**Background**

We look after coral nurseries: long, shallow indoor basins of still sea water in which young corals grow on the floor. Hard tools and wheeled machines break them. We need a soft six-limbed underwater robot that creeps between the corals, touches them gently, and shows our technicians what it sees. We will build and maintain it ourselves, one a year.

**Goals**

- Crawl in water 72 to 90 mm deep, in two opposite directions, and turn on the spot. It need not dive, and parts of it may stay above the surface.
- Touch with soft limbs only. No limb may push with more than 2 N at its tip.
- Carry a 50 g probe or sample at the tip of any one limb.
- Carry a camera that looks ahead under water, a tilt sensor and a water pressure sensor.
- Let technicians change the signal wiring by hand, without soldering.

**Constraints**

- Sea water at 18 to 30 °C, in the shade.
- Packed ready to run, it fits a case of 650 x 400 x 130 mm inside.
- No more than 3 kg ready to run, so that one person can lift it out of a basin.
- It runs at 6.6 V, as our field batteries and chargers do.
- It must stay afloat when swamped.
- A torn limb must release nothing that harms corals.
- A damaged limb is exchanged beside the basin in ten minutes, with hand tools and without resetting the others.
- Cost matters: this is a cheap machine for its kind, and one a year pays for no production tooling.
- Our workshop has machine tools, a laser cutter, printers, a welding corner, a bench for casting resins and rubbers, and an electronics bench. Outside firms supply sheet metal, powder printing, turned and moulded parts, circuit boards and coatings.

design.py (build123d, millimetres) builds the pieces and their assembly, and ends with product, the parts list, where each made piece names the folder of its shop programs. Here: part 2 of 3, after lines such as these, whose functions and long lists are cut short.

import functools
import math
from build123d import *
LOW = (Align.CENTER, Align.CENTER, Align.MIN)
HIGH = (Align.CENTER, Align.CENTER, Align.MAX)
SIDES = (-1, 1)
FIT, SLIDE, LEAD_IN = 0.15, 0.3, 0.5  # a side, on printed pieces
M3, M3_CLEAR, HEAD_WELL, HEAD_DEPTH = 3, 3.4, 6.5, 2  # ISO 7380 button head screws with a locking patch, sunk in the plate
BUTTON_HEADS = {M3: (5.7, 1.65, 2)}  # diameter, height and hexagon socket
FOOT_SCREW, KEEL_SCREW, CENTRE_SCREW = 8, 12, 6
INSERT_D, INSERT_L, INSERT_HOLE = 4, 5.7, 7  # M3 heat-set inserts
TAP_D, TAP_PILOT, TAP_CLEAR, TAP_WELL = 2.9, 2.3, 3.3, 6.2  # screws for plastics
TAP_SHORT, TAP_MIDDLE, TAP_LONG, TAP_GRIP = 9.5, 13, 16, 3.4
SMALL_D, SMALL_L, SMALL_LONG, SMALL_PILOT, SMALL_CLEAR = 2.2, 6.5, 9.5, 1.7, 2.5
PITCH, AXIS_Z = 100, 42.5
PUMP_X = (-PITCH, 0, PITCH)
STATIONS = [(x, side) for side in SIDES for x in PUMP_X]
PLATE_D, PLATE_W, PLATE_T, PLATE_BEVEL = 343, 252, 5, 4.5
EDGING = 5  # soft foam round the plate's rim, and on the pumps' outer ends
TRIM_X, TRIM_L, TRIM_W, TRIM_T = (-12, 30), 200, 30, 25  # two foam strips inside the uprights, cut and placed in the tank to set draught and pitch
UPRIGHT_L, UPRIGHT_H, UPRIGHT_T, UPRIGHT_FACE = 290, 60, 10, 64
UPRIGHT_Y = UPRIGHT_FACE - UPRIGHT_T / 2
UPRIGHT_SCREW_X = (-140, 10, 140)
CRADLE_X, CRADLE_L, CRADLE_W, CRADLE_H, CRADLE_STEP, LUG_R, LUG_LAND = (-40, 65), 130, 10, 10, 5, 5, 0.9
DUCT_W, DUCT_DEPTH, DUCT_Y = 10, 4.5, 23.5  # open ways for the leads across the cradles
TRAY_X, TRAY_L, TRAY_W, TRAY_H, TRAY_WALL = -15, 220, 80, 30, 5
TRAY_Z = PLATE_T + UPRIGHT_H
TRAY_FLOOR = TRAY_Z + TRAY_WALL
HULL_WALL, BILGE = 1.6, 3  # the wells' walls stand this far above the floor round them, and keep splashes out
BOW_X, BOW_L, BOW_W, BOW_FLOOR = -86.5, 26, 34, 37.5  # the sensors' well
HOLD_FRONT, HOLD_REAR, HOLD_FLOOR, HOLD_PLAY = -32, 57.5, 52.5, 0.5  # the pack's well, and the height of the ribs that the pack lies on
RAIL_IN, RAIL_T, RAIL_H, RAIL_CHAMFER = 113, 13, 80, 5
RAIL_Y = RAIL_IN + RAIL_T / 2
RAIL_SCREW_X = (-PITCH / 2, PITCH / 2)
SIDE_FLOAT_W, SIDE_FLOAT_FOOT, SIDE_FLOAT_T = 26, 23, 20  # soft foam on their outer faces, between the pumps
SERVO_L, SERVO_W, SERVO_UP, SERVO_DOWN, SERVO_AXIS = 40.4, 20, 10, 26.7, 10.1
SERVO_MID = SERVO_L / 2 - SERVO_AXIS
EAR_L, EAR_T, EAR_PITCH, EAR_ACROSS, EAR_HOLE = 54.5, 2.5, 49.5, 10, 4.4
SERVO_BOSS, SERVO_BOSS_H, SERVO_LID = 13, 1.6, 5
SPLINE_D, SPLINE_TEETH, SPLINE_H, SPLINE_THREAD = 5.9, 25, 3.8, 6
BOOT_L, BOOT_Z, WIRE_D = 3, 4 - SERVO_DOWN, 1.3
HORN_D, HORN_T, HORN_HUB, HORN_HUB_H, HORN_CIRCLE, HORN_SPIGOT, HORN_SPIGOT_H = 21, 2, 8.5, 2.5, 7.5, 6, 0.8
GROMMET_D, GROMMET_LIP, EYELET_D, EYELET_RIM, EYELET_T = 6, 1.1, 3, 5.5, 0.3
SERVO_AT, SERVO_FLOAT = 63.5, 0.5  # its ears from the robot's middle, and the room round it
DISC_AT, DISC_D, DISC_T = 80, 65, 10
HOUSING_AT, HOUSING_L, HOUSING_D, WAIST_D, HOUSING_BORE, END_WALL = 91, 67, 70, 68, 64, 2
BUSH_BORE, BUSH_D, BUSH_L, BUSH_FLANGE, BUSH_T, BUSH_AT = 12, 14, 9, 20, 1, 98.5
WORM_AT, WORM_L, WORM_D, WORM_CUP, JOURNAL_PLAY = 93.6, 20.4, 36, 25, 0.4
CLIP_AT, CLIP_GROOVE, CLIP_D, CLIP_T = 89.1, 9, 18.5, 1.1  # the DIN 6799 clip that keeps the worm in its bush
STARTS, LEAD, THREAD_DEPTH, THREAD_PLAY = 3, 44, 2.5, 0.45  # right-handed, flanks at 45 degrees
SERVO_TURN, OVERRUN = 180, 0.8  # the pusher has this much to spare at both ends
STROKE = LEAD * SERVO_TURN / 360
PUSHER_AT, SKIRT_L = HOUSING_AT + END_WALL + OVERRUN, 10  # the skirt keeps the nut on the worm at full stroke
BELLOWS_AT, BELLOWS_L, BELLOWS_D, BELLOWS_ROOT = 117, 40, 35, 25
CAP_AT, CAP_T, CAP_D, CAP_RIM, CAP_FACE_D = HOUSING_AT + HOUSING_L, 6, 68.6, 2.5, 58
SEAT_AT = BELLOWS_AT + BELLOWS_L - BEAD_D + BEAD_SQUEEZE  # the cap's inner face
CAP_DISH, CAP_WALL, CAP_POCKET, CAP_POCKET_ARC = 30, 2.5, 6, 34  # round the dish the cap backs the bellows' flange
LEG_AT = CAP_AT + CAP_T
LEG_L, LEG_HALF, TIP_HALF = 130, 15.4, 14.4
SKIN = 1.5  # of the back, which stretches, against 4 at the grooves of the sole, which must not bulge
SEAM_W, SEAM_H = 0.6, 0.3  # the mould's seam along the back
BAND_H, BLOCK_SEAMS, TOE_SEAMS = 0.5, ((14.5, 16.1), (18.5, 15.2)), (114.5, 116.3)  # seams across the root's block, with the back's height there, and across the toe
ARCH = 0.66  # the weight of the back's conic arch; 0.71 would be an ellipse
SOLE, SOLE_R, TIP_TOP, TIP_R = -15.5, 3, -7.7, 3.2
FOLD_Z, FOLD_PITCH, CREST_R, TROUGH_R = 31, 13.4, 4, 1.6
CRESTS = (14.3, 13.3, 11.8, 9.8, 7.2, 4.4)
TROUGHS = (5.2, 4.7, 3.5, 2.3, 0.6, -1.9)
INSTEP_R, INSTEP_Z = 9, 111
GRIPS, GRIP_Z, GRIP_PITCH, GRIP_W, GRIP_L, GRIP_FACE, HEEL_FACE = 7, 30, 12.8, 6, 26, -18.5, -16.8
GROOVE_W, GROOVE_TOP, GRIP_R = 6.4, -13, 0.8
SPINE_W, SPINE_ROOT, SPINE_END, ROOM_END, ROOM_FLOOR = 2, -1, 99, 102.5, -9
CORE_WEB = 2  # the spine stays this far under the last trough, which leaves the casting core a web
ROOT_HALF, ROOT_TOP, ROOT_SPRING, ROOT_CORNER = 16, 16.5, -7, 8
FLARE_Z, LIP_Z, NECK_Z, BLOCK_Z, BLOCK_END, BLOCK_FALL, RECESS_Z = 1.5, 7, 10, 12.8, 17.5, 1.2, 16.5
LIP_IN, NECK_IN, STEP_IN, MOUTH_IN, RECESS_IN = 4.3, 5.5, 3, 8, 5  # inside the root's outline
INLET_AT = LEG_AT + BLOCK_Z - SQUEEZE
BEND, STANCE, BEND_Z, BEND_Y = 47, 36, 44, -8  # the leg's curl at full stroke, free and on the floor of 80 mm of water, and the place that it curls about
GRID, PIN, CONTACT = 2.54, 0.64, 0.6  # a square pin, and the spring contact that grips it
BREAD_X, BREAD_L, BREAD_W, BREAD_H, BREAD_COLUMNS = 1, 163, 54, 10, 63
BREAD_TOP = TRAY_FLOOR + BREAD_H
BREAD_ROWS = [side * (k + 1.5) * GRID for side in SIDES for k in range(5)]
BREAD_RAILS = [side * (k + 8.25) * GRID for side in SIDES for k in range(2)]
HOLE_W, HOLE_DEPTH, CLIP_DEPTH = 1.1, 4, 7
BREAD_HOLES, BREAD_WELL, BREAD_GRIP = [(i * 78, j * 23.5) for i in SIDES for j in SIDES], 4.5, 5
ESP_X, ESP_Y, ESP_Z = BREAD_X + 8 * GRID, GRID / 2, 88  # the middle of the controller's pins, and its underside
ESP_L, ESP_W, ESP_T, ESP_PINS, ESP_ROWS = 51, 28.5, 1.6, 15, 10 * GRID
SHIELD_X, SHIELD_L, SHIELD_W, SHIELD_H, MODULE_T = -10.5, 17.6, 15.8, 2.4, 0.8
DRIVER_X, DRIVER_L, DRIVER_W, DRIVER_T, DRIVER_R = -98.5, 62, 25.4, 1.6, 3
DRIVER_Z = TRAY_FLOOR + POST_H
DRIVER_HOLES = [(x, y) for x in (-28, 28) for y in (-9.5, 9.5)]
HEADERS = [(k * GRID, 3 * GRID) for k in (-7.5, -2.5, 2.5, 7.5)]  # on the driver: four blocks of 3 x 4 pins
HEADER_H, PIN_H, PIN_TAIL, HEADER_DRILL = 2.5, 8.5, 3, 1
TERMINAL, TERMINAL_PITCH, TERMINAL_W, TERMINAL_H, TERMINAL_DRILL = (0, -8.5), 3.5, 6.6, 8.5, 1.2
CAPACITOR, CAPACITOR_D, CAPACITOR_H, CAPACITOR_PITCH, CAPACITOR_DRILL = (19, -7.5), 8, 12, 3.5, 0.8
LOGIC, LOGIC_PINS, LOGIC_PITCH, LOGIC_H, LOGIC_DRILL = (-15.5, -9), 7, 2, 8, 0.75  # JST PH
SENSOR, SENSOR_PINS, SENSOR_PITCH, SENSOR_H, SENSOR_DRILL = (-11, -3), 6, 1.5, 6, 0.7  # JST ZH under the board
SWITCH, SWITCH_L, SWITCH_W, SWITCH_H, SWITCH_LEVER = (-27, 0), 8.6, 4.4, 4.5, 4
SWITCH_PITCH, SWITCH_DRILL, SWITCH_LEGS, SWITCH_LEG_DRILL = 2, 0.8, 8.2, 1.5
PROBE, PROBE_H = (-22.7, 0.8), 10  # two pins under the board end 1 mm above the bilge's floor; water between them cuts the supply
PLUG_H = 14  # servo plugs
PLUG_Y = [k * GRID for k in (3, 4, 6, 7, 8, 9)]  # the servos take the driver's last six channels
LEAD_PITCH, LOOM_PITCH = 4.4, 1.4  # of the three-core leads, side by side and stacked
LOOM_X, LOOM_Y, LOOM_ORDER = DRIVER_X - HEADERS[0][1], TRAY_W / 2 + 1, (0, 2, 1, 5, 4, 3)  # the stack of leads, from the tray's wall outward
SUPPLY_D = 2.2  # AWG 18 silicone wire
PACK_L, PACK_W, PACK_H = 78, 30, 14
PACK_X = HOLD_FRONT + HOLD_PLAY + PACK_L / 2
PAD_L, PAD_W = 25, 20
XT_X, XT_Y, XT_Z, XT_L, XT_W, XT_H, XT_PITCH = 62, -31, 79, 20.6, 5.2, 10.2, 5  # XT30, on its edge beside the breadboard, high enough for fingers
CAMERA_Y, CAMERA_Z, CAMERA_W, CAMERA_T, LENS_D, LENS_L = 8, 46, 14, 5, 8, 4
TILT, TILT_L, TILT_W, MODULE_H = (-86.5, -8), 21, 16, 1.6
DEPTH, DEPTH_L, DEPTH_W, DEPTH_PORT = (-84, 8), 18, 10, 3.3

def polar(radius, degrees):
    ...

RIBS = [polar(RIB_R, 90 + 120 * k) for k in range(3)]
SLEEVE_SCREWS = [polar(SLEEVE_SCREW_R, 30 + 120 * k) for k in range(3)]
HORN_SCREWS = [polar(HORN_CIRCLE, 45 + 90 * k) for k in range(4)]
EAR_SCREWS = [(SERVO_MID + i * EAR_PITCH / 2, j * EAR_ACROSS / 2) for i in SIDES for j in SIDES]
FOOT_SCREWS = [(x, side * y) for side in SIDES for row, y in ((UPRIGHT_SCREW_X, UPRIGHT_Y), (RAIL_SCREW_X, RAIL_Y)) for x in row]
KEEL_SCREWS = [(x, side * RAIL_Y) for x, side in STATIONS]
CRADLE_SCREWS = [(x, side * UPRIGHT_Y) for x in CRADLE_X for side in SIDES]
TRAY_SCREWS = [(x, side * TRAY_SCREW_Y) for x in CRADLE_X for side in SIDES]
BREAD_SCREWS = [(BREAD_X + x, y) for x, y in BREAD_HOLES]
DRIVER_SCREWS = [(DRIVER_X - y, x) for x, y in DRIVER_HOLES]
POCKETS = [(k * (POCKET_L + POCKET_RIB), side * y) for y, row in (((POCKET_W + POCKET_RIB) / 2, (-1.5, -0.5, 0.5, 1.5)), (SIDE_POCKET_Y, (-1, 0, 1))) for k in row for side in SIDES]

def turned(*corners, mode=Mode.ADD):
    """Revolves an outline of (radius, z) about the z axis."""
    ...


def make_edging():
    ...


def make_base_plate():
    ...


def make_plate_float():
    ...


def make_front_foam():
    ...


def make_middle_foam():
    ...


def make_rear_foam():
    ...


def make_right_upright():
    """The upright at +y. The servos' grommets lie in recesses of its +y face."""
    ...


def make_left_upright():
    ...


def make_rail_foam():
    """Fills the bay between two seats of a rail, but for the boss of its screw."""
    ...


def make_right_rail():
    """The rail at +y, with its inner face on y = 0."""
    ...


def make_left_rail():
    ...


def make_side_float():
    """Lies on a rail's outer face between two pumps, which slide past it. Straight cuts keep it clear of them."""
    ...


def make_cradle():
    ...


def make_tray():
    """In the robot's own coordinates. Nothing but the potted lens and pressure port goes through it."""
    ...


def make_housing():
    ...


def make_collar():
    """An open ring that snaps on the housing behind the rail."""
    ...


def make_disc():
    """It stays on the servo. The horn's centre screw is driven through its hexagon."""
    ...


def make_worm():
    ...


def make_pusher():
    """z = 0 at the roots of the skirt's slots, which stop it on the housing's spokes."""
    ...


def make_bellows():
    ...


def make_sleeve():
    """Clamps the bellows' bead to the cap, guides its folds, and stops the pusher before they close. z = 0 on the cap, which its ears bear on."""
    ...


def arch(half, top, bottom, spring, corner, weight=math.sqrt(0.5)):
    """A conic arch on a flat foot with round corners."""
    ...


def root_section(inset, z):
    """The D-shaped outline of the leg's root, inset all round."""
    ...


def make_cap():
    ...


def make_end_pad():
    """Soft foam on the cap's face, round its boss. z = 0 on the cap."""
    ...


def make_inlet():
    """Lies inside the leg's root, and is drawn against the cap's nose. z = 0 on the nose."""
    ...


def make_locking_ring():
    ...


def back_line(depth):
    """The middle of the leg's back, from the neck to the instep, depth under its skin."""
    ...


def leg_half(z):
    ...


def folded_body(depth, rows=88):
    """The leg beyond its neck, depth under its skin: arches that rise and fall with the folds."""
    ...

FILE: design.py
@functools.cache
def leg_room():
    """The water's room: six chambers that open into one another on both sides of the spine."""
    body, mouth, recess = folded_body(SKIN), root_section(MOUTH_IN, FLARE_Z), root_section(RECESS_IN, BLOCK_Z)
    spine_knee, spine_tip = FOLD_Z + (len(CRESTS) - 2) * FOLD_PITCH, TROUGHS[-1] - SKIN - CORE_WEB
    with BuildPart() as room:
        add(body)
        with BuildSketch(Plane.ZY):
            Polygon((RECESS_Z - 1, ROOM_FLOOR), (ROOM_END - 2, ROOM_FLOOR), (ROOM_END, ROOM_FLOOR + 2), (ROOM_END, ROOT_TOP), (RECESS_Z - 1, ROOT_TOP), align=None)
        extrude(amount=LEG_HALF, both=True, mode=Mode.INTERSECT)
        with BuildSketch(Plane.ZY):
            Polygon((RECESS_Z, SOLE), (SPINE_END, SOLE), (SPINE_END, spine_tip), (spine_knee, spine_tip), (RECESS_Z, SPINE_ROOT), align=None)
        extrude(amount=SPINE_W / 2, both=True, mode=Mode.SUBTRACT)
        loft([root_section(MOUTH_IN - LEAD_IN, 0), mouth])
        extrude(mouth, BLOCK_Z - FLARE_Z, dir=(0, 0, 1))
        extrude(recess, RECESS_Z - BLOCK_Z, dir=(0, 0, 1))
    return room.part


@functools.cache
def leg_outside():
    body = folded_body(0)
    with BuildPart() as root:
        for inset, start, end in ((LIP_IN, 0, LIP_Z), (NECK_IN, LIP_Z, NECK_Z), (STEP_IN, NECK_Z, BLOCK_Z)):
            extrude(root_section(inset, start), end - start, dir=(0, 0, 1))
    with BuildPart() as grips:
        for face, ribs in ((HEEL_FACE, [-1]), (GRIP_FACE, range(GRIPS))):
            with BuildSketch(Plane.XZ.offset(-SOLE - 1.5)):
                with Locations(*[(0, GRIP_Z + k * GRIP_PITCH) for k in ribs]):
                    RectangleRounded(GRIP_L, GRIP_W, 1.5)
            extrude(amount=SOLE + 1.5 - face, taper=8)
            fillet(grips.edges().group_by(Axis.Y)[0], GRIP_R)
    with BuildPart() as bands:
        for z, top in (*BLOCK_SEAMS, *[(z, TIP_TOP) for z in TOE_SEAMS]):
            band = arch(leg_half(z) + BAND_H, top + BAND_H, SOLE, SOLE + SOLE_R, SOLE_R, ARCH)
            extrude(Pos(0, 0, z) * band, SEAM_W / 2, both=True)
        split(bisect_by=Plane.ZX.offset(GROOVE_TOP + 1))
    ridge, toe = back_line(-SEAM_H), (LEG_L - TIP_R, TIP_TOP - TIP_R)
    with BuildPart() as seam:
        with BuildSketch(Plane((0, 0, 0), (0, 0, 1), (-1, 0, 0))):
            with BuildLine():
                add(ridge)
                nail = CenterArc(toe, TIP_R + SEAM_H, 90, -60)
                Line((INSTEP_Z, TIP_TOP + SEAM_H), nail @ 0)
                Polyline(nail @ 1, toe, (BLOCK_Z, toe[1]), (BLOCK_Z, ROOT_TOP + SEAM_H))
            make_face()
        extrude(amount=SEAM_W / 2, both=True)
    with BuildPart() as leg:
        add([body, root.part, grips.part])
        add(seam.part)
        add(bands.part)
        with BuildSketch(Plane.ZY):
            with Locations(*[(GRIP_Z + (k - 0.5) * GRIP_PITCH, GROOVE_TOP - GROOVE_W / 2) for k in range(GRIPS)]):
                Circle(GROOVE_W / 2)
        extrude(amount=LEG_HALF + 1, both=True, mode=Mode.SUBTRACT)
    return leg.part


def make_leg():
    outside, room = leg_outside(), leg_room()
    with BuildPart() as leg:
        add(outside)
        add(room, mode=Mode.SUBTRACT)
    return leg.part


# Driver board: x along its length, the servo pins toward +y

def header_pins():
    return [(x + i * GRID, y + j * GRID) for x, y in HEADERS for i in (-1.5, -0.5, 0.5, 1.5) for j in (-1, 0, 1)]


def row(centre, count, pitch):
    return [(centre[0] + (k - (count - 1) / 2) * pitch, centre[1]) for k in range(count)]


def make_driver_board():
    holes = ((DRIVER_HOLES, SMALL_CLEAR), (header_pins(), HEADER_DRILL), (row(TERMINAL, 2, TERMINAL_PITCH), TERMINAL_DRILL),
             (row(CAPACITOR, 2, CAPACITOR_PITCH), CAPACITOR_DRILL), (row(LOGIC, LOGIC_PINS, LOGIC_PITCH), LOGIC_DRILL),
             (row(SENSOR, SENSOR_PINS, SENSOR_PITCH), SENSOR_DRILL), ([(SWITCH[0], y) for y, _ in row(SWITCH[::-1], 3, SWITCH_PITCH)], SWITCH_DRILL),
             ([(SWITCH[0], y) for y, _ in row(SWITCH[::-1], 2, SWITCH_LEGS)], SWITCH_LEG_DRILL), ([(PROBE[0], y) for y, _ in row(PROBE[::-1], 2, GRID)], HEADER_DRILL))
    with BuildPart() as board:
        with BuildSketch():
            RectangleRounded(DRIVER_L, DRIVER_W, DRIVER_R)
            for places, size in holes:
                with Locations(*places):
                    Circle(size / 2, mode=Mode.SUBTRACT)
        extrude(amount=DRIVER_T)
    return board.part


# Bought parts

def make_servo_case():
    with BuildPart() as case:
        with BuildSketch(Plane.XY.offset(-SERVO_DOWN)):
            with Locations((SERVO_MID, 0)):
                RectangleRounded(SERVO_L, SERVO_W, 1.5)
        extrude(amount=SERVO_DOWN + SERVO_UP)
        chamfer(case.faces().sort_by(Axis.Z)[0].edges(), 0.8)
        for z in (SERVO_LID - SERVO_DOWN, -EAR_T):  # seams between floor, middle and lid
            with BuildSketch(Plane.XY.offset(z)):
                with Locations((SERVO_MID, 0)):
                    Rectangle(SERVO_L + 1, SERVO_W + 1)
                    RectangleRounded(SERVO_L - 0.6, SERVO_W - 0.6, 1.2, mode=Mode.SUBTRACT)
            extrude(amount=0.3, mode=Mode.SUBTRACT)
        with BuildSketch():
            with Locations((SERVO_MID, 0)):
                RectangleRounded(EAR_L, SERVO_W, 1.5)
            with Locations(*EAR_SCREWS):
                Circle(EAR_HOLE / 2, mode=Mode.SUBTRACT)
        extrude(amount=EAR_T)
        with Locations((0, 0, SERVO_UP)):
            Cylinder(SERVO_BOSS / 2, SERVO_BOSS_H, align=LOW)
            with Locations((SERVO_BOSS / 2 + 1.5, 0)):
                Cylinder(SERVO_W / 4, SERVO_BOSS_H, align=LOW)
        with Locations((0, 0, SERVO_UP + SERVO_BOSS_H)):
            Cylinder(SPLINE_D / 2 + 0.05, 6, align=HIGH, mode=Mode.SUBTRACT)
        with Locations((SERVO_MID, 0, -SERVO_DOWN)):
            with GridLocations(SERVO_L - 6, SERVO_W - 6, 2, 2):  # the case's screws, in their wells
                Cylinder(1.8, 1.2, align=LOW, mode=Mode.SUBTRACT)
                Cone(1.1, 1.5, 1.2, align=LOW)
                for length, width in ((1.7, 0.4), (0.4, 1.7)):
                    Box(length, width, 0.7, align=LOW, mode=Mode.SUBTRACT)
        with Locations((-SERVO_AXIS, 0, BOOT_Z)):
            Box(2 * BOOT_L, 3 * WIRE_D + 2.5, WIRE_D + 2.2)  # the lead's boot
    return case.part


def spline(play):
    return [polar(SPLINE_D / 2 + play - 0.3 * (k % 2), 180 * k / SPLINE_TEETH) for k in range(2 * SPLINE_TEETH)]


def make_servo_output():
    with BuildPart() as output:
        with Locations((0, 0, SERVO_UP + SERVO_BOSS_H)):
            Cylinder(SPLINE_D / 2, 6, align=HIGH)
        with BuildSketch(Plane.XY.offset(SERVO_UP + SERVO_BOSS_H)):
            Polygon(*spline(0), align=None)
        extrude(amount=SPLINE_H)
        with Locations((0, 0, SERVO_UP + SERVO_BOSS_H + SPLINE_H)):
            Hole(M3 / 2, SPLINE_THREAD)
    return output.part


def make_horn():
    """A round horn for the 25-tooth spline. z = 0 on the disc."""
    with BuildPart() as horn:
        Cylinder(HORN_D / 2, HORN_T, align=HIGH)
        Cylinder(HORN_HUB / 2, HORN_T + HORN_HUB_H, align=HIGH)
        Cylinder(HORN_SPIGOT / 2, HORN_SPIGOT_H, align=LOW)
        with BuildSketch(Plane.XY.offset(SERVO_AT + SERVO_UP + SERVO_BOSS_H + SPLINE_H - DISC_AT)):
            Polygon(*spline(0.02), align=None)
        extrude(amount=-SPLINE_H, mode=Mode.SUBTRACT)
        with Locations((0, 0, -HORN_T - HORN_HUB_H)):  # lead-in
            Cone(SPLINE_D / 2 + SLIDE, SPLINE_D / 2 - SLIDE, 2 * SLIDE, align=LOW, mode=Mode.SUBTRACT)
        Hole(M3_CLEAR / 2)
        with Locations(*HORN_SCREWS):
            Hole(SMALL_CLEAR / 2)
    return horn.part


def make_grommet():
    """As squeezed by its eyelet. z = 0 under the servo's ear."""
    with BuildPart() as grommet:
        turned((EYELET_D / 2, -GROMMET_LIP), (GROMMET_D / 2, -GROMMET_LIP), (GROMMET_D / 2, 0), (EAR_HOLE / 2, 0), (EAR_HOLE / 2, EAR_T), (GROMMET_D / 2, EAR_T),
               (GROMMET_D / 2, EAR_T + GROMMET_LIP), (EYELET_D / 2, EAR_T + GROMMET_LIP))
    return grommet.part


def make_eyelet():
    """z = 0 under its rim."""
    with BuildPart() as eyelet:
        Cylinder(EYELET_RIM / 2, EYELET_T, align=LOW)
        Cylinder(EYELET_D / 2, EAR_T + 2 * GROMMET_LIP, align=HIGH)
        Hole(EYELET_D / 2 - EYELET_T)
    return eyelet.part


def make_bush():
    """z = 0 under the flange."""
    with BuildPart() as bush:
        turned((BUSH_BORE / 2, BUSH_T - BUSH_L), (BUSH_D / 2 - 0.4, BUSH_T - BUSH_L), (BUSH_D / 2, BUSH_T - BUSH_L + 0.8), (BUSH_D / 2, 0), (BUSH_FLANGE / 2, 0),
               (BUSH_FLANGE / 2, BUSH_T), (BUSH_BORE / 2 + 0.3, BUSH_T), (BUSH_BORE / 2, BUSH_T - 0.3))
    return bush.part


def make_clip():
    """DIN 6799, open toward +x."""
    with BuildPart() as clip:
        with BuildSketch():
            Circle(CLIP_D / 2)
            Circle(CLIP_GROOVE / 2, mode=Mode.SUBTRACT)
            Rectangle(CLIP_D, 0.85 * CLIP_GROOVE, align=(Align.MIN, Align.CENTER), mode=Mode.SUBTRACT)
        extrude(amount=CLIP_T)
    return clip.part


def make_button_screw(d, length):
    head, height, socket = BUTTON_HEADS[d]
    with BuildPart() as screw:
        with BuildSketch(Plane.XZ):
            with BuildLine():
                Polyline((0.2 * head, height), (0, height), (0, -length), (0.38 * d, -length), (d / 2, 0.12 * d - length), (d / 2, 0), (head / 2, 0), (head / 2, 0.15 * height))
                RadiusArc((head / 2, 0.15 * height), (0.2 * head, height), -0.6 * head)
            make_face()
        revolve(axis=Axis.Z)
        with BuildSketch(Plane.XY.offset(0.36 * height)):
            RegularPolygon(socket / 2, 6, major_radius=False)
        extrude(amount=height, mode=Mode.SUBTRACT)
    return screw.part


def make_tapping_screw(d, length):
    head, height = 0.95 * d, 0.83 * d
    with BuildPart() as screw:
        turned((0, height), (0.65 * head, height), (head, 0.55 * height), (head, 0), (d / 2, 0), (d / 2, 0.8 * d - length), (0.1 * d, -length), (0, -length))
        with Locations((0, 0, height), Pos(0, 0, height) * Rot(0, 0, 90)):
            Box(d, 0.22 * d, height, mode=Mode.SUBTRACT)
    return screw.part


def make_insert(thread, d, length):
    with BuildPart() as insert:
        Cylinder(d / 2, length, align=HIGH)
        Hole(thread / 2)
    return insert.part


def controller_pins():
    return [((k - (ESP_PINS - 1) / 2) * GRID, side * ESP_ROWS / 2) for k in range(ESP_PINS) for side in SIDES]


def make_breadboard():
    columns = [(k - (BREAD_COLUMNS - 1) / 2) * GRID for k in range(BREAD_COLUMNS)]
    points = [(x, y) for x in columns for y in BREAD_ROWS] + [(x, y) for k, x in enumerate(columns[2:-2]) if k % 6 < 5 for y in BREAD_RAILS]
    with BuildSketch() as outline:
        Rectangle(BREAD_L, BREAD_W)
        with GridLocations(BREAD_L / 2 - 4, 0, 2, 1):  # the middle channel, in two lengths
            Rectangle(BREAD_L / 2 - 11, 2.2, mode=Mode.SUBTRACT)
        with GridLocations(BREAD_L / 2 - 4.5, 0, 3, 1):
            Circle(1, mode=Mode.SUBTRACT)
        with Locations(*[(k * (BREAD_L / 2 - 15), BREAD_W / 2) for k in (-1, 0, 1)]):  # sockets for a second board
            Rectangle(4, 3, mode=Mode.SUBTRACT)
    top = outline.face()
    top = Face(top.outer_wire(), [*top.inner_wires(), *[Wire.make_rect(HOLE_W, HOLE_W, Plane((x, y, 0))) for x, y in points]])
    with BuildPart() as board:
        Box(BREAD_L, BREAD_W, BREAD_H - HOLE_DEPTH, align=LOW)
        with Locations(*[(ESP_X - BREAD_X + x, ESP_Y + y, BREAD_H) for x, y in controller_pins()]):  # the spring clips that grip the controller's pins
            Box(CONTACT, CONTACT, CLIP_DEPTH, align=HIGH, mode=Mode.SUBTRACT)
        extrude(Pos(0, 0, BREAD_H - HOLE_DEPTH) * top, HOLE_DEPTH, dir=(0, 0, 1))
        with Locations(*[(x, y, BREAD_H) for x, y in BREAD_HOLES]):
            CounterBoreHole(SMALL_CLEAR / 2, BREAD_WELL / 2, BREAD_H - BREAD_GRIP, BREAD_H)
    return board.part


def make_controller():
    with BuildPart() as board:
        with BuildSketch():
            RectangleRounded(ESP_L, ESP_W, 2.5)
            with GridLocations(ESP_L - 5, ESP_W - 5, 2, 2):
                Circle(1.4, mode=Mode.SUBTRACT)
        extrude(amount=ESP_T)
        with GridLocations(0, ESP_ROWS, 1, 2):
            Box(ESP_PINS * GRID, GRID, HEADER_H, align=HIGH)
        with Locations(*[(x, y, ESP_T + 1) for x, y in controller_pins()]):
            Box(PIN, PIN, ESP_Z + ESP_T + 1 - BREAD_TOP + CLIP_DEPTH, align=HIGH)
        with Locations((0, 0, ESP_T)):
            with Locations((-12.5, 0)):  # the radio module, with its aerial at the front
                Box(25.5, 18, MODULE_T, align=LOW)
            with Locations(*[(-22.5, y, MODULE_T) for y in (-6, -3, 0, 3, 6)]):
                Box(4, 1.2, 0.2, align=LOW)
            for x, y, length, width, height in ((9, 4.5, 6.5, 3.5, 1.7), (9, -4, 5, 5, 1), (2.5, -5, 3, 1.5, 1.1), (2.5, 0, 3, 1.5, 1.1), (2.5, 6, 2, 1.2, 0.8), (15, -5, 1.2, 2, 0.8), (15, 0, 1.6, 3.2, 1.5)):
                with Locations((x, y)):  # regulator, USB bridge and small parts
                    Box(length, width, height, align=LOW)
            with Locations(*[(ESP_L / 2 - 3.5, side * 7.3) for side in SIDES]):  # reset and boot buttons
                Box(4, 3, 1.5, align=LOW)
                Cylinder(0.9, 2.3, align=LOW)
    return board.part


def make_shield():
    with BuildPart() as shield:
        Box(SHIELD_L, SHIELD_W, SHIELD_H, align=LOW)
        chamfer(shield.faces().sort_by(Axis.Z)[-1].edges(), 0.3)
    return shield.part


def make_usb_socket():
    """Micro-B, with its mouth toward +x."""
    with BuildPart() as socket:
        with BuildSketch(Plane.YZ):
            Polygon((-2.7, 0), (2.7, 0), (3.75, 1.2), (3.75, 2.6), (-3.75, 2.6), (-3.75, 1.2), align=None)
        extrude(amount=-5.5)
        offset(amount=-0.3, openings=socket.faces().sort_by(Axis.X)[-1])
    return socket.part


def make_servo_header():
    with BuildPart() as header:
        Box(4 * GRID, 3 * GRID, HEADER_H, align=LOW)
        with Locations((0, 0, -PIN_TAIL)):
            with GridLocations(GRID, GRID, 4, 3):
                Box(PIN, PIN, PIN_TAIL + PIN_H, align=LOW)
    return header.part


def make_leak_probe():
    with BuildPart() as probe:
        Box(GRID, 2 * GRID, HEADER_H, align=LOW)
        with Locations((0, 0, -PIN_TAIL)):
            with GridLocations(0, GRID, 1, 2):
                Box(PIN, PIN, PIN_TAIL + PROBE_H, align=LOW)
    return probe.part


def make_servo_plug():
    with BuildPart() as plug:
        Box(GRID - 0.04, 3 * GRID, PLUG_H, align=LOW)
        chamfer(plug.edges().filter_by(Axis.Z).group_by(Axis.X)[-1], 0.5)  # the key
        with GridLocations(0, GRID, 1, 3):
            Box(CONTACT, CONTACT, PLUG_H, align=LOW, mode=Mode.SUBTRACT)
            with Locations((0, 0, PIN_H - HEADER_H)):  # the wires' way to their contacts
                Box(WIRE_D + 0.4, WIRE_D + 0.4, PLUG_H, align=LOW, mode=Mode.SUBTRACT)
    return plug.part


def make_terminal():
    """The wires enter from -y."""
    half = TERMINAL_W / 2
    with BuildPart() as terminal:
        with BuildSketch(Plane.YZ):
            Polygon((-half, 0), (half, 0), (half, TERMINAL_H - 3), (half - 1, TERMINAL_H), (1 - half, TERMINAL_H), (-half, TERMINAL_H - 3), align=None)
        extrude(amount=TERMINAL_PITCH, both=True)
        with GridLocations(TERMINAL_PITCH, 0, 2, 1):
            Cylinder(0.45, PIN_TAIL, align=HIGH)
            with Locations((0, 0, TERMINAL_H)):
                Cylinder(1.35, 1.5, align=HIGH, mode=Mode.SUBTRACT)
                Box(2.6, 0.5, 2.1, align=HIGH, mode=Mode.SUBTRACT)
            with Locations((0, -half, 3)):
                Box(2.4, 5, 2.6, mode=Mode.SUBTRACT)
    return terminal.part


def make_capacitor():
    with BuildPart() as capacitor:
        Cylinder(CAPACITOR_D / 2, CAPACITOR_H, align=LOW)
        fillet(capacitor.edges().filter_by(GeomType.CIRCLE), 0.5)
        with Locations((0, 0, CAPACITOR_H), Pos(0, 0, CAPACITOR_H) * Rot(0, 0, 90)):  # the vent
            Box(CAPACITOR_D - 2.5, 0.6, 0.6, mode=Mode.SUBTRACT)
        with GridLocations(CAPACITOR_PITCH, 0, 2, 1):
            Cylinder(0.3, PIN_TAIL, align=HIGH)
    return capacitor.part


def make_connector(pins, pitch, height):
    """A keyed socket with its plug in it."""
    length = (pins + 1) * pitch
    with BuildPart() as connector:
        Box(length, 4.4, height - 2, align=LOW)
        Box(length - 1.2, 3.2, height, align=LOW)
        with Locations((0, 2.2, 1)):  # the key's slot
            Box(length / 2, 1.2, height, align=LOW, mode=Mode.SUBTRACT)
        with GridLocations(pitch, 0, pins, 1):
            Cylinder(0.25, PIN_TAIL, align=HIGH)
    return connector.part


def make_pack():
    with BuildPart() as pack:
        Box(PACK_L, PACK_W, PACK_H, align=LOW)
        fillet(pack.edges(), 1.5)
    return pack.part


def make_trim_float():
    with BuildPart() as strip:
        Box(TRIM_L, TRIM_W, TRIM_T, align=LOW)
    return strip.part


def make_pack_pad():
    """As the breadboard squeezes it."""
    with BuildPart() as pad:
        Box(PAD_L, PAD_W, TRAY_FLOOR - HOLD_FLOOR - PACK_H, align=LOW)
    return pad.part


def make_pack_connector():
    """Plug and socket, mated, with one pole above the other."""
    with BuildPart() as connector:
        Box(XT_L, XT_W, XT_H, align=LOW)
        chamfer(connector.edges().filter_by(Axis.X).group_by(Axis.Z)[-1], 1.5)  # the key
        with Locations(*[Pos(i * XT_L / 2, 0, (XT_H + j * XT_PITCH) / 2) * Rot(0, 90, 0) for i in SIDES for j in SIDES]):  # solder cups
            Cylinder(SUPPLY_D / 2 + FIT, 4, mode=Mode.SUBTRACT)
    return connector.part


def make_switch_body():
    with BuildPart() as body:
        Box(SWITCH_L, SWITCH_W, SWITCH_H, align=LOW)
        with Locations((0, 0, SWITCH_H)):
            Box(2 * SWITCH_PITCH + 0.2, 1.7, 1, align=HIGH, mode=Mode.SUBTRACT)
        with GridLocations(SWITCH_PITCH, 0, 3, 1):
            Box(0.6, 0.4, PIN_TAIL, align=HIGH)
        with GridLocations(SWITCH_LEGS, 0, 2, 1):
            Box(0.3, 1.1, PIN_TAIL, align=HIGH)
    return body.part


def make_switch_lever():
    with BuildPart() as lever:
        with Locations((-SWITCH_PITCH / 2, 0, SWITCH_H - 1)):
            Box(SWITCH_PITCH, 1.5, SWITCH_LEVER + 1, align=LOW)
    return lever.part


def make_camera():
    """It looks toward +z, and its shoulder lies on z = 0."""
    with BuildPart() as camera:
        Box(CAMERA_W, CAMERA_W, CAMERA_T, align=HIGH)
        Cylinder(LENS_D / 2, LENS_L, align=LOW)
        with Locations((0, 0, LENS_L)):
            Cone(1, LENS_D / 2 - 1, 1, align=HIGH, mode=Mode.SUBTRACT)
    return camera.part


def make_tilt_sensor():
    with BuildPart() as sensor:
        Box(TILT_L, TILT_W, MODULE_H, align=LOW)
        Box(4, 4, MODULE_H + 1, align=LOW)
    return sensor.part


def make_pressure_sensor():
    with BuildPart() as sensor:
        Box(DEPTH_L, DEPTH_W, MODULE_H, align=LOW)
        Cylinder(DEPTH_PORT / 2, HULL_WALL + 1, align=HIGH)
    return sensor.part


# Places and cables

def station(x, side, at):
    """On a pump's axis, at that distance from the middle: z outward, y up."""
    return Pos(x, side * at, AXIS_Z) * Rot(0, 0, 90 + 90 * side) * Rot(90, 0, 0)


def on_pumps(at, spots=((0, 0),), turn=Rot()):
    return [station(x, side, at) * Pos(*spot) * turn for x, side in STATIONS for spot in spots]


def on_servos(rise=0, spots=((0, 0),)):
    """Every servo's case lies toward the rear."""
    return [station(x, side, SERVO_AT + rise) * Rot(0, 0, 90 + 90 * side) * Pos(*spot) for x, side in STATIONS for spot in spots]


def cable(d, finish, *corners):
    """A cable of the frame along straight runs, with round bends of a little over three diameters."""
    corners = [Vector(corner) for corner in corners]
    ways = [(b - a).normalized() for a, b in zip(corners, corners[1:])]
    through = [(corners[0], ways[0])]
    for corner, before, after in zip(corners[1:], ways, ways[1:]):
        back = 3.3 * d * math.tan(math.radians(before.get_angle(after)) / 2)
        through += [(corner - before * back, before), (corner + after * back, after)]
    through.append((corners[-1], ways[-1]))
    through = [spot for spot, last in zip(through, [None, *through]) if last is None or (spot[0] - last[0]).length > 0.3]
    return {"d": d, "finish": finish, "through": [["frame", list(place), list(way)] for place, way in through]}


def servo_wires(n):
    """Ground, supply and pulse of one servo: forward under the tray, out to its right side, up through the clip and over the rim into the plug."""
    (x, side), rank, duct, layer = STATIONS[n], n % len(PUMP_X), TRAY_Z - DUCT_DEPTH + 1.5, LOOM_ORDER.index(n) * LOOM_PITCH
    boot, board, outside, level = x - SERVO_AXIS - BOOT_L, DRIVER_Z + DRIVER_T, LOOM_Y + layer, TRAY_Z - 2.5 - layer
    crown, plug, wires = board + HEADER_H + PLUG_H + 4.5 + layer, PLUG_Y[-1 - LOOM_ORDER.index(n)], []
    for k, colour in ((1, "brown"), (0, "red"), (-1, "orange")):
        y0, z0, across, pin = side * (SERVO_AT + BOOT_Z), AXIS_Z - side * k * WIRE_D, LOOM_X - k * WIRE_D, LOOM_X - k * GRID
        lane, turn = side * (DUCT_Y + (rank - 1.5) * LEAD_PITCH) - k * WIRE_D, boot - 6 - side * k * WIRE_D
        if rank:
            run = [(boot - 6, y0, z0), (boot - 6, lane, z0), (boot - 6, lane, duct), (PUMP_X[0] + 35, lane, duct), (PUMP_X[0] + 15, lane, level), (across, lane, level)]
        elif side < 0:
            run = [(turn, y0, z0), (turn, y0, level), (LOOM_X - 6, y0 + 8, level + k * WIRE_D), (across, y0 + 16, level)]  # with half a twist
        else:
            run = [(turn, y0, z0), (turn, y0, level - 3), (across, outside, level + 3)]
        rise = [(across, outside, level)] * (rank > 0 or side < 0) + [(across, outside, crown), (pin, plug, crown), (pin, plug, board + PIN_H)]
        wires.append(cable(WIRE_D, f"{colour} plastic", (boot, y0, z0), *run, *rise))
    return wires


def supply_wires():
    """From the pack along the gutter and round the breadboard's corner to the XT30, and from there along the wall to the terminal."""
    pack_end, lead, gutter = PACK_X + PACK_L / 2, HOLD_FLOOR + PACK_H - 2, TRAY_Z + HULL_WALL + 1.3
    bow, stern, clamp, wires = BREAD_X - BREAD_L / 2 - 2, BREAD_X + BREAD_L / 2 + 4, (DRIVER_X - TERMINAL[1] + 1, DRIVER_Z + DRIVER_T + 3), []
    for way, colour in ((1, "red"), (-1, "black")):
        y, cup, low, corner = way * TERMINAL_PITCH / 2, XT_Z + (XT_H - way * XT_PITCH) / 2, TRAY_FLOOR + 2.5 - 1.2 * way, stern + 1.2 * way
        wires += [cable(SUPPLY_D, f"{colour} plastic", (pack_end, y, lead), (pack_end + 3, y, lead), (HOLD_REAR - 2, y, gutter), (corner, y, gutter),
                        (corner, XT_Y, cup), (XT_X + XT_L / 2 - 2, XT_Y, cup)),
                  cable(SUPPLY_D, f"{colour} plastic", (XT_X - XT_L / 2 + 2, XT_Y, cup), (XT_X - XT_L / 2 - 5, XT_Y, cup), (XT_X - XT_L - 7, XT_Y, low), (bow, XT_Y, low),
                        (bow, y - 14, clamp[1] + 2 - 2 * way), (bow + 5.5 + 2.5 * way, y, clamp[1]), (clamp[0], y, clamp[1]))]
    return wires


def jumpers():
    """From the driver's logic plug, along the tray's wall, into the breadboard's free row beside the controller's pins."""
    top, free_row, wires = DRIVER_Z + DRIVER_T + LOGIC_H, -BREAD_ROWS[-1], []
    signals = (("red", 14), ("black", 13), ("white", 9), ("grey", 8), ("green", 7), ("yellow", 6), ("blue", 5))
    for k, ((y, back), (colour, pin)) in enumerate(zip(row(LOGIC, LOGIC_PINS, LOGIC_PITCH), signals)):
        start, end, lane, level = DRIVER_X - back, ESP_X + (pin - (ESP_PINS - 1) / 2) * GRID, -TRAY_W / 2 + TRAY_WALL + 1 + k * 1.1, BREAD_TOP + 3.6
        wires.append(cable(1, f"{colour} plastic", (start, y, top), (start, y, top + 3.6), (start + 8, y, top + 3.6), (start + 20, lane, level), (end, lane, level), (end, free_row, level), (end, free_row, BREAD_TOP - HOLE_DEPTH)))
    return wires

def sensor_wires():
    """Four cores to the tilt sensor and on to the pressure sensor, and four to the camera."""
    x, plug, top = DRIVER_X - SENSOR[1], DRIVER_Z - SENSOR_H, BOW_FLOOR + MODULE_H
    pins, wires = [y for y, _ in row(SENSOR, SENSOR_PINS, SENSOR_PITCH)][::-1], []
    for k, (y, colour) in enumerate(zip(pins, ("red", "black", "white", "grey"))):
        pad, edge = TILT[0] + TILT_L / 2 - 1.5 * (k + 1), TILT[1] + TILT_W / 2 - 2
        wires += [cable(0.8, f"{colour} plastic", (x - 0.5, y, plug), (x - 0.5, y, top)),
                  cable(0.8, f"{colour} plastic", (pad, edge, top), (pad, edge, top + 6), (pad, DEPTH[1], top + 6), (pad, DEPTH[1], top))]
    for k, (y, colour) in enumerate(zip(pins[:2] + pins[4:], ("red", "black", "yellow", "blue"))):
        z = CAMERA_Z + 4 - 1.2 * k
        wires.append(cable(0.8, f"{colour} plastic", (x + 0.5, y, plug), (x + 0.5, y, z), (x + 10, y, z), (x + 10, CAMERA_Y, z), (BOW_X - BOW_L / 2 + CAMERA_T, CAMERA_Y, z)))
    return wires


if __name__ == "__main__":
    cradle, housing, collar, disc, worm, pusher = make_cradle(), make_housing(), make_collar(), make_disc(), make_worm(), make_pusher()
    bellows, sleeve, cap, inlet, ring, leg = make_bellows(), make_sleeve(), make_cap(), make_inlet(), make_locking_ring(), make_leg()
    case, output, horn, bush, header, plug = make_servo_case(), make_servo_output(), make_horn(), make_bush(), make_servo_header(), make_servo_plug()
    foot_screw, keel_screw, centre_screw = (make_button_screw(M3, length) for length in (FOOT_SCREW, KEEL_SCREW, CENTRE_SCREW))
    insert, clip, plate_float = make_insert(M3, INSERT_D, INSERT_L), make_clip(), make_plate_float()
    front_foam, middle_foam, rear_foam, rail_foam, trim_float = make_front_foam(), make_middle_foam(), make_rear_foam(), make_rail_foam(), make_trim_float()
    screw, screw_middle, screw_long = (make_tapping_screw(TAP_D, length) for length in (TAP_SHORT, TAP_MIDDLE, TAP_LONG))
    screw_small, screw_slim, grommet, eyelet = make_tapping_screw(SMALL_D, SMALL_L), make_tapping_screw(SMALL_D, SMALL_LONG), make_grommet(), make_eyelet()
    side_float, end_pad = make_side_float(), make_end_pad()
    FLIP = Rot(180, 0, 0)
    DRIVER = Pos(DRIVER_X, 0, DRIVER_Z) * Rot(0, 0, 90)
    ON_SWITCH = DRIVER * Pos(*SWITCH, DRIVER_T) * Rot(0, 0, 90)
    assembly = Compound(children=[
        make_base_plate(),  # Base plate-1
        Pos(0, -UPRIGHT_Y, PLATE_T) * make_left_upright(),  # Left upright-1
        Pos(0, UPRIGHT_Y, PLATE_T) * make_right_upright(),  # Right upright-1
        Pos(0, -RAIL_IN, PLATE_T) * make_left_rail(),  # Left rail-1
        Pos(0, RAIL_IN, PLATE_T) * make_right_rail(),  # Right rail-1
        *[Pos(x, 0, TRAY_Z - CRADLE_H) * cradle for x in CRADLE_X],  # Cradle
        make_tray(),  # Tray-1
        make_edging(),  # Edging-1
        *[Pos(x, y) * plate_float for x, y in POCKETS],  # Plate float
        *[Pos(x, side * (UPRIGHT_FACE - UPRIGHT_T - 1 - TRIM_W / 2), PLATE_T) * trim_float for x, side in zip(TRIM_X, SIDES)],  # Trim float
        *[Pos(0, side * UPRIGHT_Y, PLATE_T) * front_foam for side in SIDES],  # Front foam
        *[Pos(0, side * UPRIGHT_Y, PLATE_T) * middle_foam for side in SIDES],  # Middle foam
        *[Pos(0, side * UPRIGHT_Y, PLATE_T) * rear_foam for side in SIDES],  # Rear foam
        *[Pos(x, side * RAIL_Y, PLATE_T) * rail_foam for side in SIDES for x in RAIL_SCREW_X],  # Rail foam
        *[Pos(x, side * (RAIL_IN + RAIL_T + SIDE_FLOAT_T / 2), PLATE_T) * side_float for side in SIDES for x in RAIL_SCREW_X],  # Side float
        *[place * case for place in on_servos()],  # Servo case
        *[place * output for place in on_servos()],  # Servo output
        *[place * grommet for place in on_servos(0, EAR_SCREWS)],  # Grommet
        *[place * eyelet for place in on_servos(EAR_T + GROMMET_LIP, EAR_SCREWS)],  # Eyelet
        *[place * horn for place in on_servos(DISC_AT - SERVO_AT)],  # Horn
        *[place * disc for place in on_servos(DISC_AT - SERVO_AT)],  # Disc
        *[place * housing for place in on_pumps(HOUSING_AT)],  # Housing
        *[place * collar for place in on_pumps(HOUSING_AT + LEAD_IN)],  # Collar
        *[place * bush for place in on_pumps(BUSH_AT)],  # Bush
        *[place * worm for place in on_pumps(WORM_AT)],  # Worm
        *[place * clip for place in on_pumps(CLIP_AT)],  # Worm clip
        *[place * pusher for place in on_pumps(PUSHER_AT)],  # Pusher
        *[place * bellows for place in on_pumps(BELLOWS_AT)],  # Bellows
        *[place * sleeve for place in on_pumps(SEAT_AT)],  # Sleeve
        *[place * end_pad for place in on_pumps(LEG_AT)],  # End pad
        *[place * cap for place in on_pumps(CAP_AT)],  # Cap
        *[place * inlet for place in on_pumps(INLET_AT)],  # Inlet
        *[place * ring for place in on_pumps(LEG_AT + LIP_Z)],  # Locking ring
        *[place * leg for place in on_pumps(LEG_AT)],  # Leg
        *[place * screw_slim for place in on_servos(EAR_T + GROMMET_LIP + EYELET_T, EAR_SCREWS)],  # Servo screw
        *[place * screw_small for place in on_pumps(DISC_AT - HORN_T, HORN_SCREWS, FLIP)],  # Horn screw
        *[place * centre_screw for place in on_pumps(DISC_AT + HORN_SPIGOT_H)],  # Centre screw
        *[place * screw for place in on_pumps(SEAT_AT - TAP_GRIP, RIBS, FLIP)],  # Cap screw
        *[place * screw for place in on_pumps(SEAT_AT - TAP_GRIP, SLEEVE_SCREWS, FLIP)],  # Sleeve screw
        *[place * screw_long for place in on_pumps(LEG_AT - CAP_WALL, turn=FLIP)],  # Inlet screw
        *[Pos(x, y, PLATE_T) * FLIP * insert for x, y in FOOT_SCREWS],  # Foot insert
        *[Pos(x, y, AXIS_Z - HOUSING_D / 2) * FLIP * insert for x, y in KEEL_SCREWS],  # Keel insert
        *[Pos(x, y, HEAD_DEPTH) * FLIP * foot_screw for x, y in FOOT_SCREWS],  # Foot screw
        *[Pos(x, y, HEAD_DEPTH) * FLIP * keel_screw for x, y in KEEL_SCREWS],  # Keel screw
        *[Pos(x, y, TRAY_Z - CRADLE_H - TAP_GRIP) * FLIP * screw for x, y in CRADLE_SCREWS],  # Cradle screw
        *[Pos(x, y, TRAY_Z - CRADLE_H) * FLIP * screw_middle for x, y in TRAY_SCREWS],  # Tray screw
        *[Pos(x, y, TRAY_FLOOR + BREAD_GRIP) * screw_slim for x, y in BREAD_SCREWS],  # Breadboard screw
        *[Pos(x, y, DRIVER_Z + DRIVER_T) * screw_small for x, y in DRIVER_SCREWS],  # Board screw
        Pos(BREAD_X, 0, TRAY_FLOOR) * make_breadboard(),  # Breadboard-1
        Pos(ESP_X, ESP_Y, ESP_Z) * make_controller(),  # Controller-1
        Pos(ESP_X + SHIELD_X, ESP_Y, ESP_Z + ESP_T + MODULE_T) * make_shield(),  # Controller shield-1
        Pos(ESP_X + ESP_L / 2 + 0.5, ESP_Y, ESP_Z + ESP_T) * make_usb_socket(),  # Controller socket-1
        DRIVER * make_driver_board(),  # Driver board-1
        *[DRIVER * Pos(x, y, DRIVER_T) * header for x, y in HEADERS],  # Servo header
        DRIVER * Pos(*TERMINAL, DRIVER_T) * make_terminal(),  # Terminal-1
        DRIVER * Pos(*CAPACITOR, DRIVER_T) * make_capacitor(),  # Capacitor-1
        DRIVER * Pos(*LOGIC, DRIVER_T) * make_connector(LOGIC_PINS, LOGIC_PITCH, LOGIC_H),  # Logic connector-1
        DRIVER * Pos(*SENSOR) * FLIP * make_connector(SENSOR_PINS, SENSOR_PITCH, SENSOR_H),  # Sensor connector-1
        DRIVER * Pos(*PROBE) * FLIP * make_leak_probe(),  # Leak probe-1
        *[DRIVER * Pos(y, HEADERS[0][1], DRIVER_T + HEADER_H) * plug for y in PLUG_Y],  # Servo plug
        ON_SWITCH * make_switch_body(),  # Switch body-1
        ON_SWITCH * make_switch_lever(),  # Switch lever-1
        Pos(PACK_X, 0, HOLD_FLOOR) * make_pack(),  # Battery pack-1
        Pos(PACK_X, 0, HOLD_FLOOR + PACK_H) * make_pack_pad(),  # Foam pad-1
        Pos(XT_X, XT_Y, XT_Z) * make_pack_connector(),  # Pack connector-1
        Pos(BOW_X - BOW_L / 2, CAMERA_Y, CAMERA_Z) * Rot(0, -90, 0) * make_camera(),  # Camera-1
        Pos(*TILT, BOW_FLOOR) * make_tilt_sensor(),  # Tilt sensor-1
        Pos(*DEPTH, BOW_FLOOR) * make_pressure_sensor(),  # Pressure sensor-1
    ])

    CHANNELS = list(enumerate(STATIONS, 1))
    GREY, LIGHT, BROWN = "#807e77 plastic", "#bdbbb6 plastic", "#6b4f4b plastic"
    SERVO = "hobby servo standard 55 g, metal gears, 1 N m, 4.8 to 7.2 V, IP68 with potted board and oil-filled gears, 500 mm lead"
    FOAM, FOAM_DENSITY = "two-part polyurethane pouring resin that sets to closed-cell buoyancy foam, 40 kg/m3", 40e-6
    CONTROLLER = "ESP32 development board, 30 pins, 5 to 12 V in"
    SLIDER = "slide switch SPDT, 8.6 x 4.4, 2 mm travel, lever 4"
    UP, DOWN, BAYS, LEFT, RIGHT = [0, 0, 1], [0, 0, -1], ("Front", "Middle", "Rear"), (1, 2, 3), (4, 5, 6)

    def copies(name, count, k=1):
        """The k-th run of that many copies."""
        return [f"{name}-{count * (k - 1) + i + 1}" for i in range(count)]

    def put(names, way=None, travel=40, **more):
        return {"put": [names] if isinstance(names, str) else names, **({"from": way, "travel": travel} if way else {}), **more}

    def pump_steps(k, x, side):
        outward, inward = [0, side, 0], [0, -side, 0]
        return [
            {"group": f"leg {k}", "steps": [put(f"Leg-{k}"), put(f"Inlet-{k}", inward, 20), put(f"Locking ring-{k}", inward, 15)]},
            {"group": f"bellows {k}", "steps": [put(f"Bellows-{k}"), put(f"Sleeve-{k}", inward, 50), put(f"Pusher-{k}", inward, 10)]},
            {"group": f"housing {k}", "steps": [put(f"Housing-{k}"), put(f"Bush-{k}", outward, 70), put(f"Keel insert-{k}", DOWN, 10)]},
            {"group": f"pump {k}", "steps": [
                put(f"Cap-{k}"), put(f"End pad-{k}", outward, 10), put(f"@leg {k}", outward, 20), put(f"Inlet screw-{k}", inward, 30),
                put(f"@bellows {k}", inward, 10), put(copies("Sleeve screw", 3, k), inward, 70), put(f"Worm-{k}", inward, LEAD, lead=LEAD, at=[x, 0, AXIS_Z]),
                put(f"@housing {k}", inward, 80), put(copies("Cap screw", 3, k), inward, 80),
                put(f"Worm clip-{k}", [side, 0, 0], 50, aside={f"Pusher-{k}": [0, side * LEAD / STARTS, 0]})]},
        ]

    def feet(name, n):
        """That side's inserts or screws: those of its upright, and those of its rail."""
        names = copies(name, len(FOOT_SCREWS) // 2, n)
        return names[:len(UPRIGHT_SCREW_X)], names[len(UPRIGHT_SCREW_X):]

    def side_steps(n, side, hand):
        channels, (upright_inserts, rail_inserts), outward = [k for k, (x, s) in CHANNELS if s == side], feet("Foot insert", n), [0, side, 0]
        return [
            *[step for k in channels for step in (
                {"group": f"servo {k}", "steps": [put([f"Servo case-{k}", f"Servo output-{k}"]), put(copies("Grommet", 4, k), outward, 8), put(copies("Eyelet", 4, k), outward, 8)]},
                {"group": f"disc {k}", "steps": [put(f"Disc-{k}"), put(f"Horn-{k}", [0, -side, 0], 10), put(copies("Horn screw", 4, k), [0, -side, 0], 15)]})],
            {"group": f"upright {n}", "steps": [put(f"{hand} upright-1"), put(upright_inserts, DOWN, 10), put([f"{bay} foam-{n}" for bay in BAYS], in_place="poured"),
                                                *[put(f"@servo {k}", path=[[0, 2.5 * side, 0], [0, 0, 50]]) for k in channels], put(copies("Servo screw", 12, n), outward, 25),
                                                *[put(f"@disc {k}", outward, 10) for k in channels], put([f"Centre screw-{k}" for k in channels], outward, 20)]},
            {"group": f"rail {n}", "steps": [put(f"{hand} rail-1"), put(rail_inserts, DOWN, 10), put(copies("Rail foam", 2, n), in_place="poured"), put(copies("Side float", 2, n), outward, 10)]},
        ]

    def stroke(curl, *legs, seconds=0.8):
        """These legs' pumps go to full stroke, and the others back to 0."""
        return {"move": {f"{joint} {k}": full * (k in legs) for k, _ in CHANNELS for joint, full in (("servo", SERVO_TURN), ("leg", curl))}, "seconds": seconds}

    product = {
        "name": "Six-limbed soft underwater robot",
        "yearly": 1,
        "pieces": {
            "Base plate": {"folder": "base_plate", "material": "acrylic", "finish": "#9fb0a6 plastic"},
            # Uprights and rails are longer than the filament printer's bed: sintered nylon
            "Left upright": {"folder": "left_upright", "material": "PA12", "finish": GREY},
            "Right upright": {"folder": "right_upright", "material": "PA12", "finish": GREY},
            "Left rail": {"folder": "left_rail", "material": "PA12", "finish": GREY},
            "Right rail": {"folder": "right_rail", "material": "PA12", "finish": GREY},
            "Cradle": {"folder": "cradle", "material": "PLA", "finish": LIGHT},
            "Tray": {"folder": "tray", "material": "PA12", "finish": "#bdbbb6 paint"},  # sintered and sealed with epoxy paint, as filament prints leak
            "Plate float": {"folder": "plate_float", "material": "foam", "finish": "#9fb0a6 plastic"},  # closed-cell EVA sheet, self-adhesive
            **{f"{name} foam": {"bought": FOAM, "material": "polyurethane resin foam", "finish": "#e6dcb4 plastic", "grams": round(FOAM_DENSITY * foam.volume, 1)}
               for name, foam in zip((*BAYS, "Rail"), (front_foam, middle_foam, rear_foam, rail_foam))},
            "Trim float": {"bought": f"closed-cell EVA foam strip {TRIM_W} x {TRIM_T}, self-adhesive, cut to length", "material": "foam", "finish": "#9fb0a6 plastic", "grams": round(FOAM_DENSITY * trim_float.volume, 1)},
            "Edging": {"bought": f"soft closed-cell EVA foam strip {EDGING} x {EDGING}, self-adhesive, cut to length", "material": "foam", "finish": "#9fb0a6 plastic", "grams": 1},
            "Side float": {"bought": f"soft closed-cell EVA foam sheet {SIDE_FLOAT_T} thick, self-adhesive, cut to shape", "material": "foam", "finish": "#9fb0a6 plastic", "grams": round(FOAM_DENSITY * side_float.volume, 1)},
            "End pad": {"bought": f"soft closed-cell EVA foam sheet {EDGING} thick, self-adhesive, cut to shape", "material": "foam", "finish": "#9fb0a6 plastic", "grams": round(FOAM_DENSITY * end_pad.volume, 1)},
            "Disc": {"folder": "disc", "material": "PLA", "finish": BROWN},
            "Housing": {"folder": "housing", "material": "PLA", "finish": GREY},
            "Collar": {"folder": "collar", "material": "PLA", "finish": GREY},
            "Worm": {"folder": "worm", "material": "PLA", "finish": BROWN},
            "Pusher": {"folder": "pusher", "material": "PA12", "finish": LIGHT},  # runs on the worm and the ribs with PTFE grease
            "Sleeve": {"folder": "sleeve", "material": "PLA", "finish": LIGHT},
            "Cap": {"folder": "cap", "material": "PA12", "finish": "#807e77 paint"},  # tough enough for its screws, and sealed like the tray
            "Inlet": {"folder": "inlet", "material": "PA12", "finish": "#e8e6df plastic"},
            "Locking ring": {"folder": "locking_ring", "material": "PLA", "finish": "#e8e6df plastic"},
            "Bellows": {"folder": "bellows", "material": "silicone", "finish": "#2fb0dd plastic"},  # platinum cure, Shore 60 A: a full stroke gives 12.7 ml at 20 kPa, for 19 N and 0.31 N m
            # Platinum cure, Shore 30 A. At full stroke the toe reaches 32 mm below the plate, or pushes 0.5 N level with it at 19 kPa; held straight it gives 0.8 N at 22 kPa.
            "Leg": {"folder": "leg", "material": "silicone", "finish": "#2fb0dd plastic"},
            "Driver board": {"folder": "driver_board", "material": "FR4", "finish": "#27466e plastic"},
            "Servo case": {"bought": SERVO, "material": "pa6, glass-filled", "finish": "#5f5f5c plastic", "grams": 53.8},
            "Servo output": {"bought": SERVO, "material": "brass", "finish": "brass", "grams": 1.2, "threads": [
                {"male": False, "d": M3, "pitch": 0.5, "from": [0, 0, SERVO_UP + SERVO_BOSS_H + SPLINE_H], "to": [0, 0, SERVO_UP + SERVO_BOSS_H + SPLINE_H - SPLINE_THREAD]}]},
            "Grommet": {"bought": "servo grommet for a 4.4 mm hole", "material": "rubber EPDM", "finish": "black rubber", "grams": 0.07},
            "Eyelet": {"bought": "servo eyelet 3 x 5, rim 5.5", "material": "brass", "finish": "brass", "grams": 0.15},
            "Horn": {"bought": "round horn 21 mm for a 25-tooth spline", "material": "pa6", "finish": "black plastic", "grams": 1},
            "Bush": {"bought": "flanged plain bush 12 x 14 x 9, flange 20, plastic", "material": "filled pa6 with solid lubricant", "finish": "dark grey plastic", "grams": 0.77},
            **{f"{name} screw": {"bought": f"TAPPING {d}x{length}", "finish": "stainless steel"} for d, length, names in (
                (TAP_D, TAP_SHORT, ("Cap", "Sleeve", "Cradle")), (TAP_D, TAP_MIDDLE, ("Tray",)), (TAP_D, TAP_LONG, ("Inlet",)),
                (SMALL_D, SMALL_L, ("Horn", "Board")), (SMALL_D, SMALL_LONG, ("Servo", "Breadboard"))) for name in names},
            **{f"{name} screw": {"bought": f"ISO7380 M{d}x{length}", "finish": "stainless steel"} for name, d, length in (
                ("Foot", M3, FOOT_SCREW), ("Keel", M3, KEEL_SCREW), ("Centre", M3, CENTRE_SCREW))},
            "Worm clip": {"bought": f"DIN6799 {CLIP_GROOVE}", "finish": "stainless steel"},
            **{name: {"bought": f"INSERT M3x{INSERT_L}"} for name in ("Foot insert", "Keel insert")},
            "Breadboard": {"bought": "solderless breadboard, 830 points, with four screw holes", "material": "ABS", "finish": "#f1ede0 plastic", "grams": 75},
            "Controller": {"bought": CONTROLLER, "material": "FR4", "finish": "#262626 plastic", "grams": 8},
            "Controller shield": {"bought": CONTROLLER, "material": "nickel silver", "finish": "#dfe1f2 paint", "grams": 1},
            "Controller socket": {"bought": CONTROLLER, "material": "stainless steel", "finish": "stainless steel", "grams": 0.3},
            "Servo header": {"bought": "pin header 3x4, 2.54 mm pitch, straight, 3 A", "material": "pbt", "finish": "black plastic", "grams": 0.8},
            "Leak probe": {"bought": f"pin header 1x2, 2.54 mm pitch, straight, gold-plated pins {PROBE_H - HEADER_H} long", "material": "pbt", "finish": "black plastic", "grams": 0.15},
            "Servo plug": {"bought": "servo plug, 3 poles, keyed, 2.54 mm pitch, 3 A", "material": "pbt", "finish": "black plastic", "grams": 0.4},
            "Terminal": {"bought": "terminal block, 2 poles, pcb 3.5 mm, 1.5 mm2, 17.5 A", "material": "pa66", "finish": "#2fae27 plastic", "grams": 1},
            "Capacitor": {"bought": "electrolytic capacitor 1000 uF 10 V, 8 x 12", "material": "aluminium", "finish": "#454545 plastic", "grams": 1},
            "Logic connector": {"bought": "JST PH socket with plug, 7 poles, 2 A", "material": "pa66", "finish": "black plastic", "grams": 0.6},
            "Sensor connector": {"bought": "JST ZH socket with plug, 6 poles, 1 A", "material": "pa66", "finish": "white plastic", "grams": 0.3},
            "Battery pack": {"bought": "LiFePO4 battery pack 2S 6.6 V 1100 mAh 20 A, with balancing protection board and thermistor, sealed IP67", "material": "cells in pvc sleeve", "finish": "dark blue plastic", "grams": 68},
            "Foam pad": {"bought": f"foam pad {PAD_L} x {PAD_W} x 5, self-adhesive", "material": "foam", "finish": "black rubber", "grams": 0.2},  # squeezed to 3.5
            "Pack connector": {"bought": "XT30 plug and socket, 2 poles, 15 A", "material": "pa66", "finish": "yellow plastic", "grams": 2},
            "Switch body": {"bought": SLIDER, "material": "zinc steel", "finish": "zinc steel", "grams": 0.37},
            "Switch lever": {"bought": SLIDER, "material": "pom", "finish": "black plastic", "grams": 0.04},
            "Camera": {"bought": "serial JPEG camera module 14 x 14 with a sealed lens barrel, 3.3 V 0.3 W", "material": "FR4", "finish": "black plastic", "grams": 3},
            "Tilt sensor": {"bought": "MPU-6050 tilt sensor module, I2C, 3.3 V", "material": "FR4", "finish": "blue plastic", "grams": 2},
            "Pressure sensor": {"bought": "MS5837 pressure sensor module, I2C, 3.3 V", "material": "FR4", "finish": "green plastic", "grams": 1},
        },
        "bodies": {
            "frame": ["Base plate-1"],
            **{f"worm {k}": [f"Servo output-{k}", f"Horn-{k}", f"Disc-{k}", f"Worm-{k}", f"Worm clip-{k}", f"Centre screw-{k}", *copies("Horn screw", 4, k)] for k, _ in CHANNELS},
            **{f"pusher {k}": [f"Pusher-{k}"] for k, _ in CHANNELS},
            **{f"leg {k}": [f"Leg-{k}"] for k, _ in CHANNELS},
        },
        "joins": [
            *[join for k, _ in CHANNELS for join in (
                [f"Bush-{k}", f"Housing-{k}", "press"], [f"Keel insert-{k}", f"Housing-{k}", "press"], [f"Collar-{k}", f"Housing-{k}", "snap"],
                [f"End pad-{k}", f"Cap-{k}", "glue"], [f"Leg-{k}", f"Cap-{k}", "press"], [f"Locking ring-{k}", f"Leg-{k}", "press"])],
            *[[name, f"{hand} {host}-1", "press"] for n, hand in ((1, "Left"), (2, "Right")) for host, names in zip(("upright", "rail"), feet("Foot insert", n)) for name in names],
            *[[f"Servo plug-{k}", f"Servo header-{min(range(4), key=lambda n: abs(HEADERS[n][0] - y)) + 1}", "press"] for k, y in enumerate(PLUG_Y, 1)],
            ["Controller-1", "Breadboard-1", "press"],
            *[[name, "Base plate-1", "glue"] for name in copies("Plate float", len(POCKETS)) + copies("Trim float", 2) + ["Edging-1"]],
            *[[name, f"{hand} {host}-1", "glue"] for n, hand in ((1, "Left"), (2, "Right"))  # the foam bonds as it sets
              for host, names in (("upright", [f"{bay} foam-{n}" for bay in BAYS]), ("rail", copies("Rail foam", 2, n))) for name in names],
            *[[name, f"{hand} rail-1", "glue"] for n, hand in ((1, "Left"), (2, "Right")) for name in copies("Side float", 2, n)],
            *[[name, f"Servo case-{k}", "snap"] for k, _ in CHANNELS for name in copies("Grommet", 4, k)],
            *[[name, "Controller-1", "solder"] for name in ("Controller shield-1", "Controller socket-1")],
            *[[name, "Driver board-1", "solder"] for name in (*copies("Servo header", 4), "Terminal-1", "Capacitor-1", "Logic connector-1", "Sensor connector-1", "Leak probe-1", "Switch body-1")],
            *[[name, "Tray-1", "glue"] for name in ("Camera-1", "Tilt sensor-1", "Pressure sensor-1")],  # their boards, the lens barrel and the pressure port are potted in epoxy
            ["Foam pad-1", "Battery pack-1", "glue"], ["Pack connector-1", "Tray-1", "rests"],
        ],
        # A leg curls along its whole length, moved by its pump's water
        "joints": [joint for k, (x, side) in CHANNELS for joint in (
            {"name": f"servo {k}", "type": "hinge", "on": "frame", "moves": f"worm {k}", "at": [x, side * DISC_AT, AXIS_Z], "axis": [0, -side, 0], "range": [0, SERVO_TURN]},
            {"name": f"stroke {k}", "type": "slide", "on": "frame", "moves": f"pusher {k}", "at": [x, side * BELLOWS_AT, AXIS_Z], "axis": [0, side, 0], "range": [0, STROKE]},
            {"name": f"leg {k}", "type": "hinge", "on": "frame", "moves": f"leg {k}", "at": [x, side * (LEG_AT + BEND_Z), AXIS_Z + BEND_Y], "axis": [-side, 0, 0], "range": [0, BEND],
             "flexes": f"Leg-{k}", "holds_by": "load", "lifted": True})],
        "couples": [{"follows": f"stroke {k}", "drive": f"servo {k}", "ratio": LEAD / 360, "starts": STARTS, "between": [f"Pusher-{k}", f"Worm-{k}"]} for k, _ in CHANNELS],
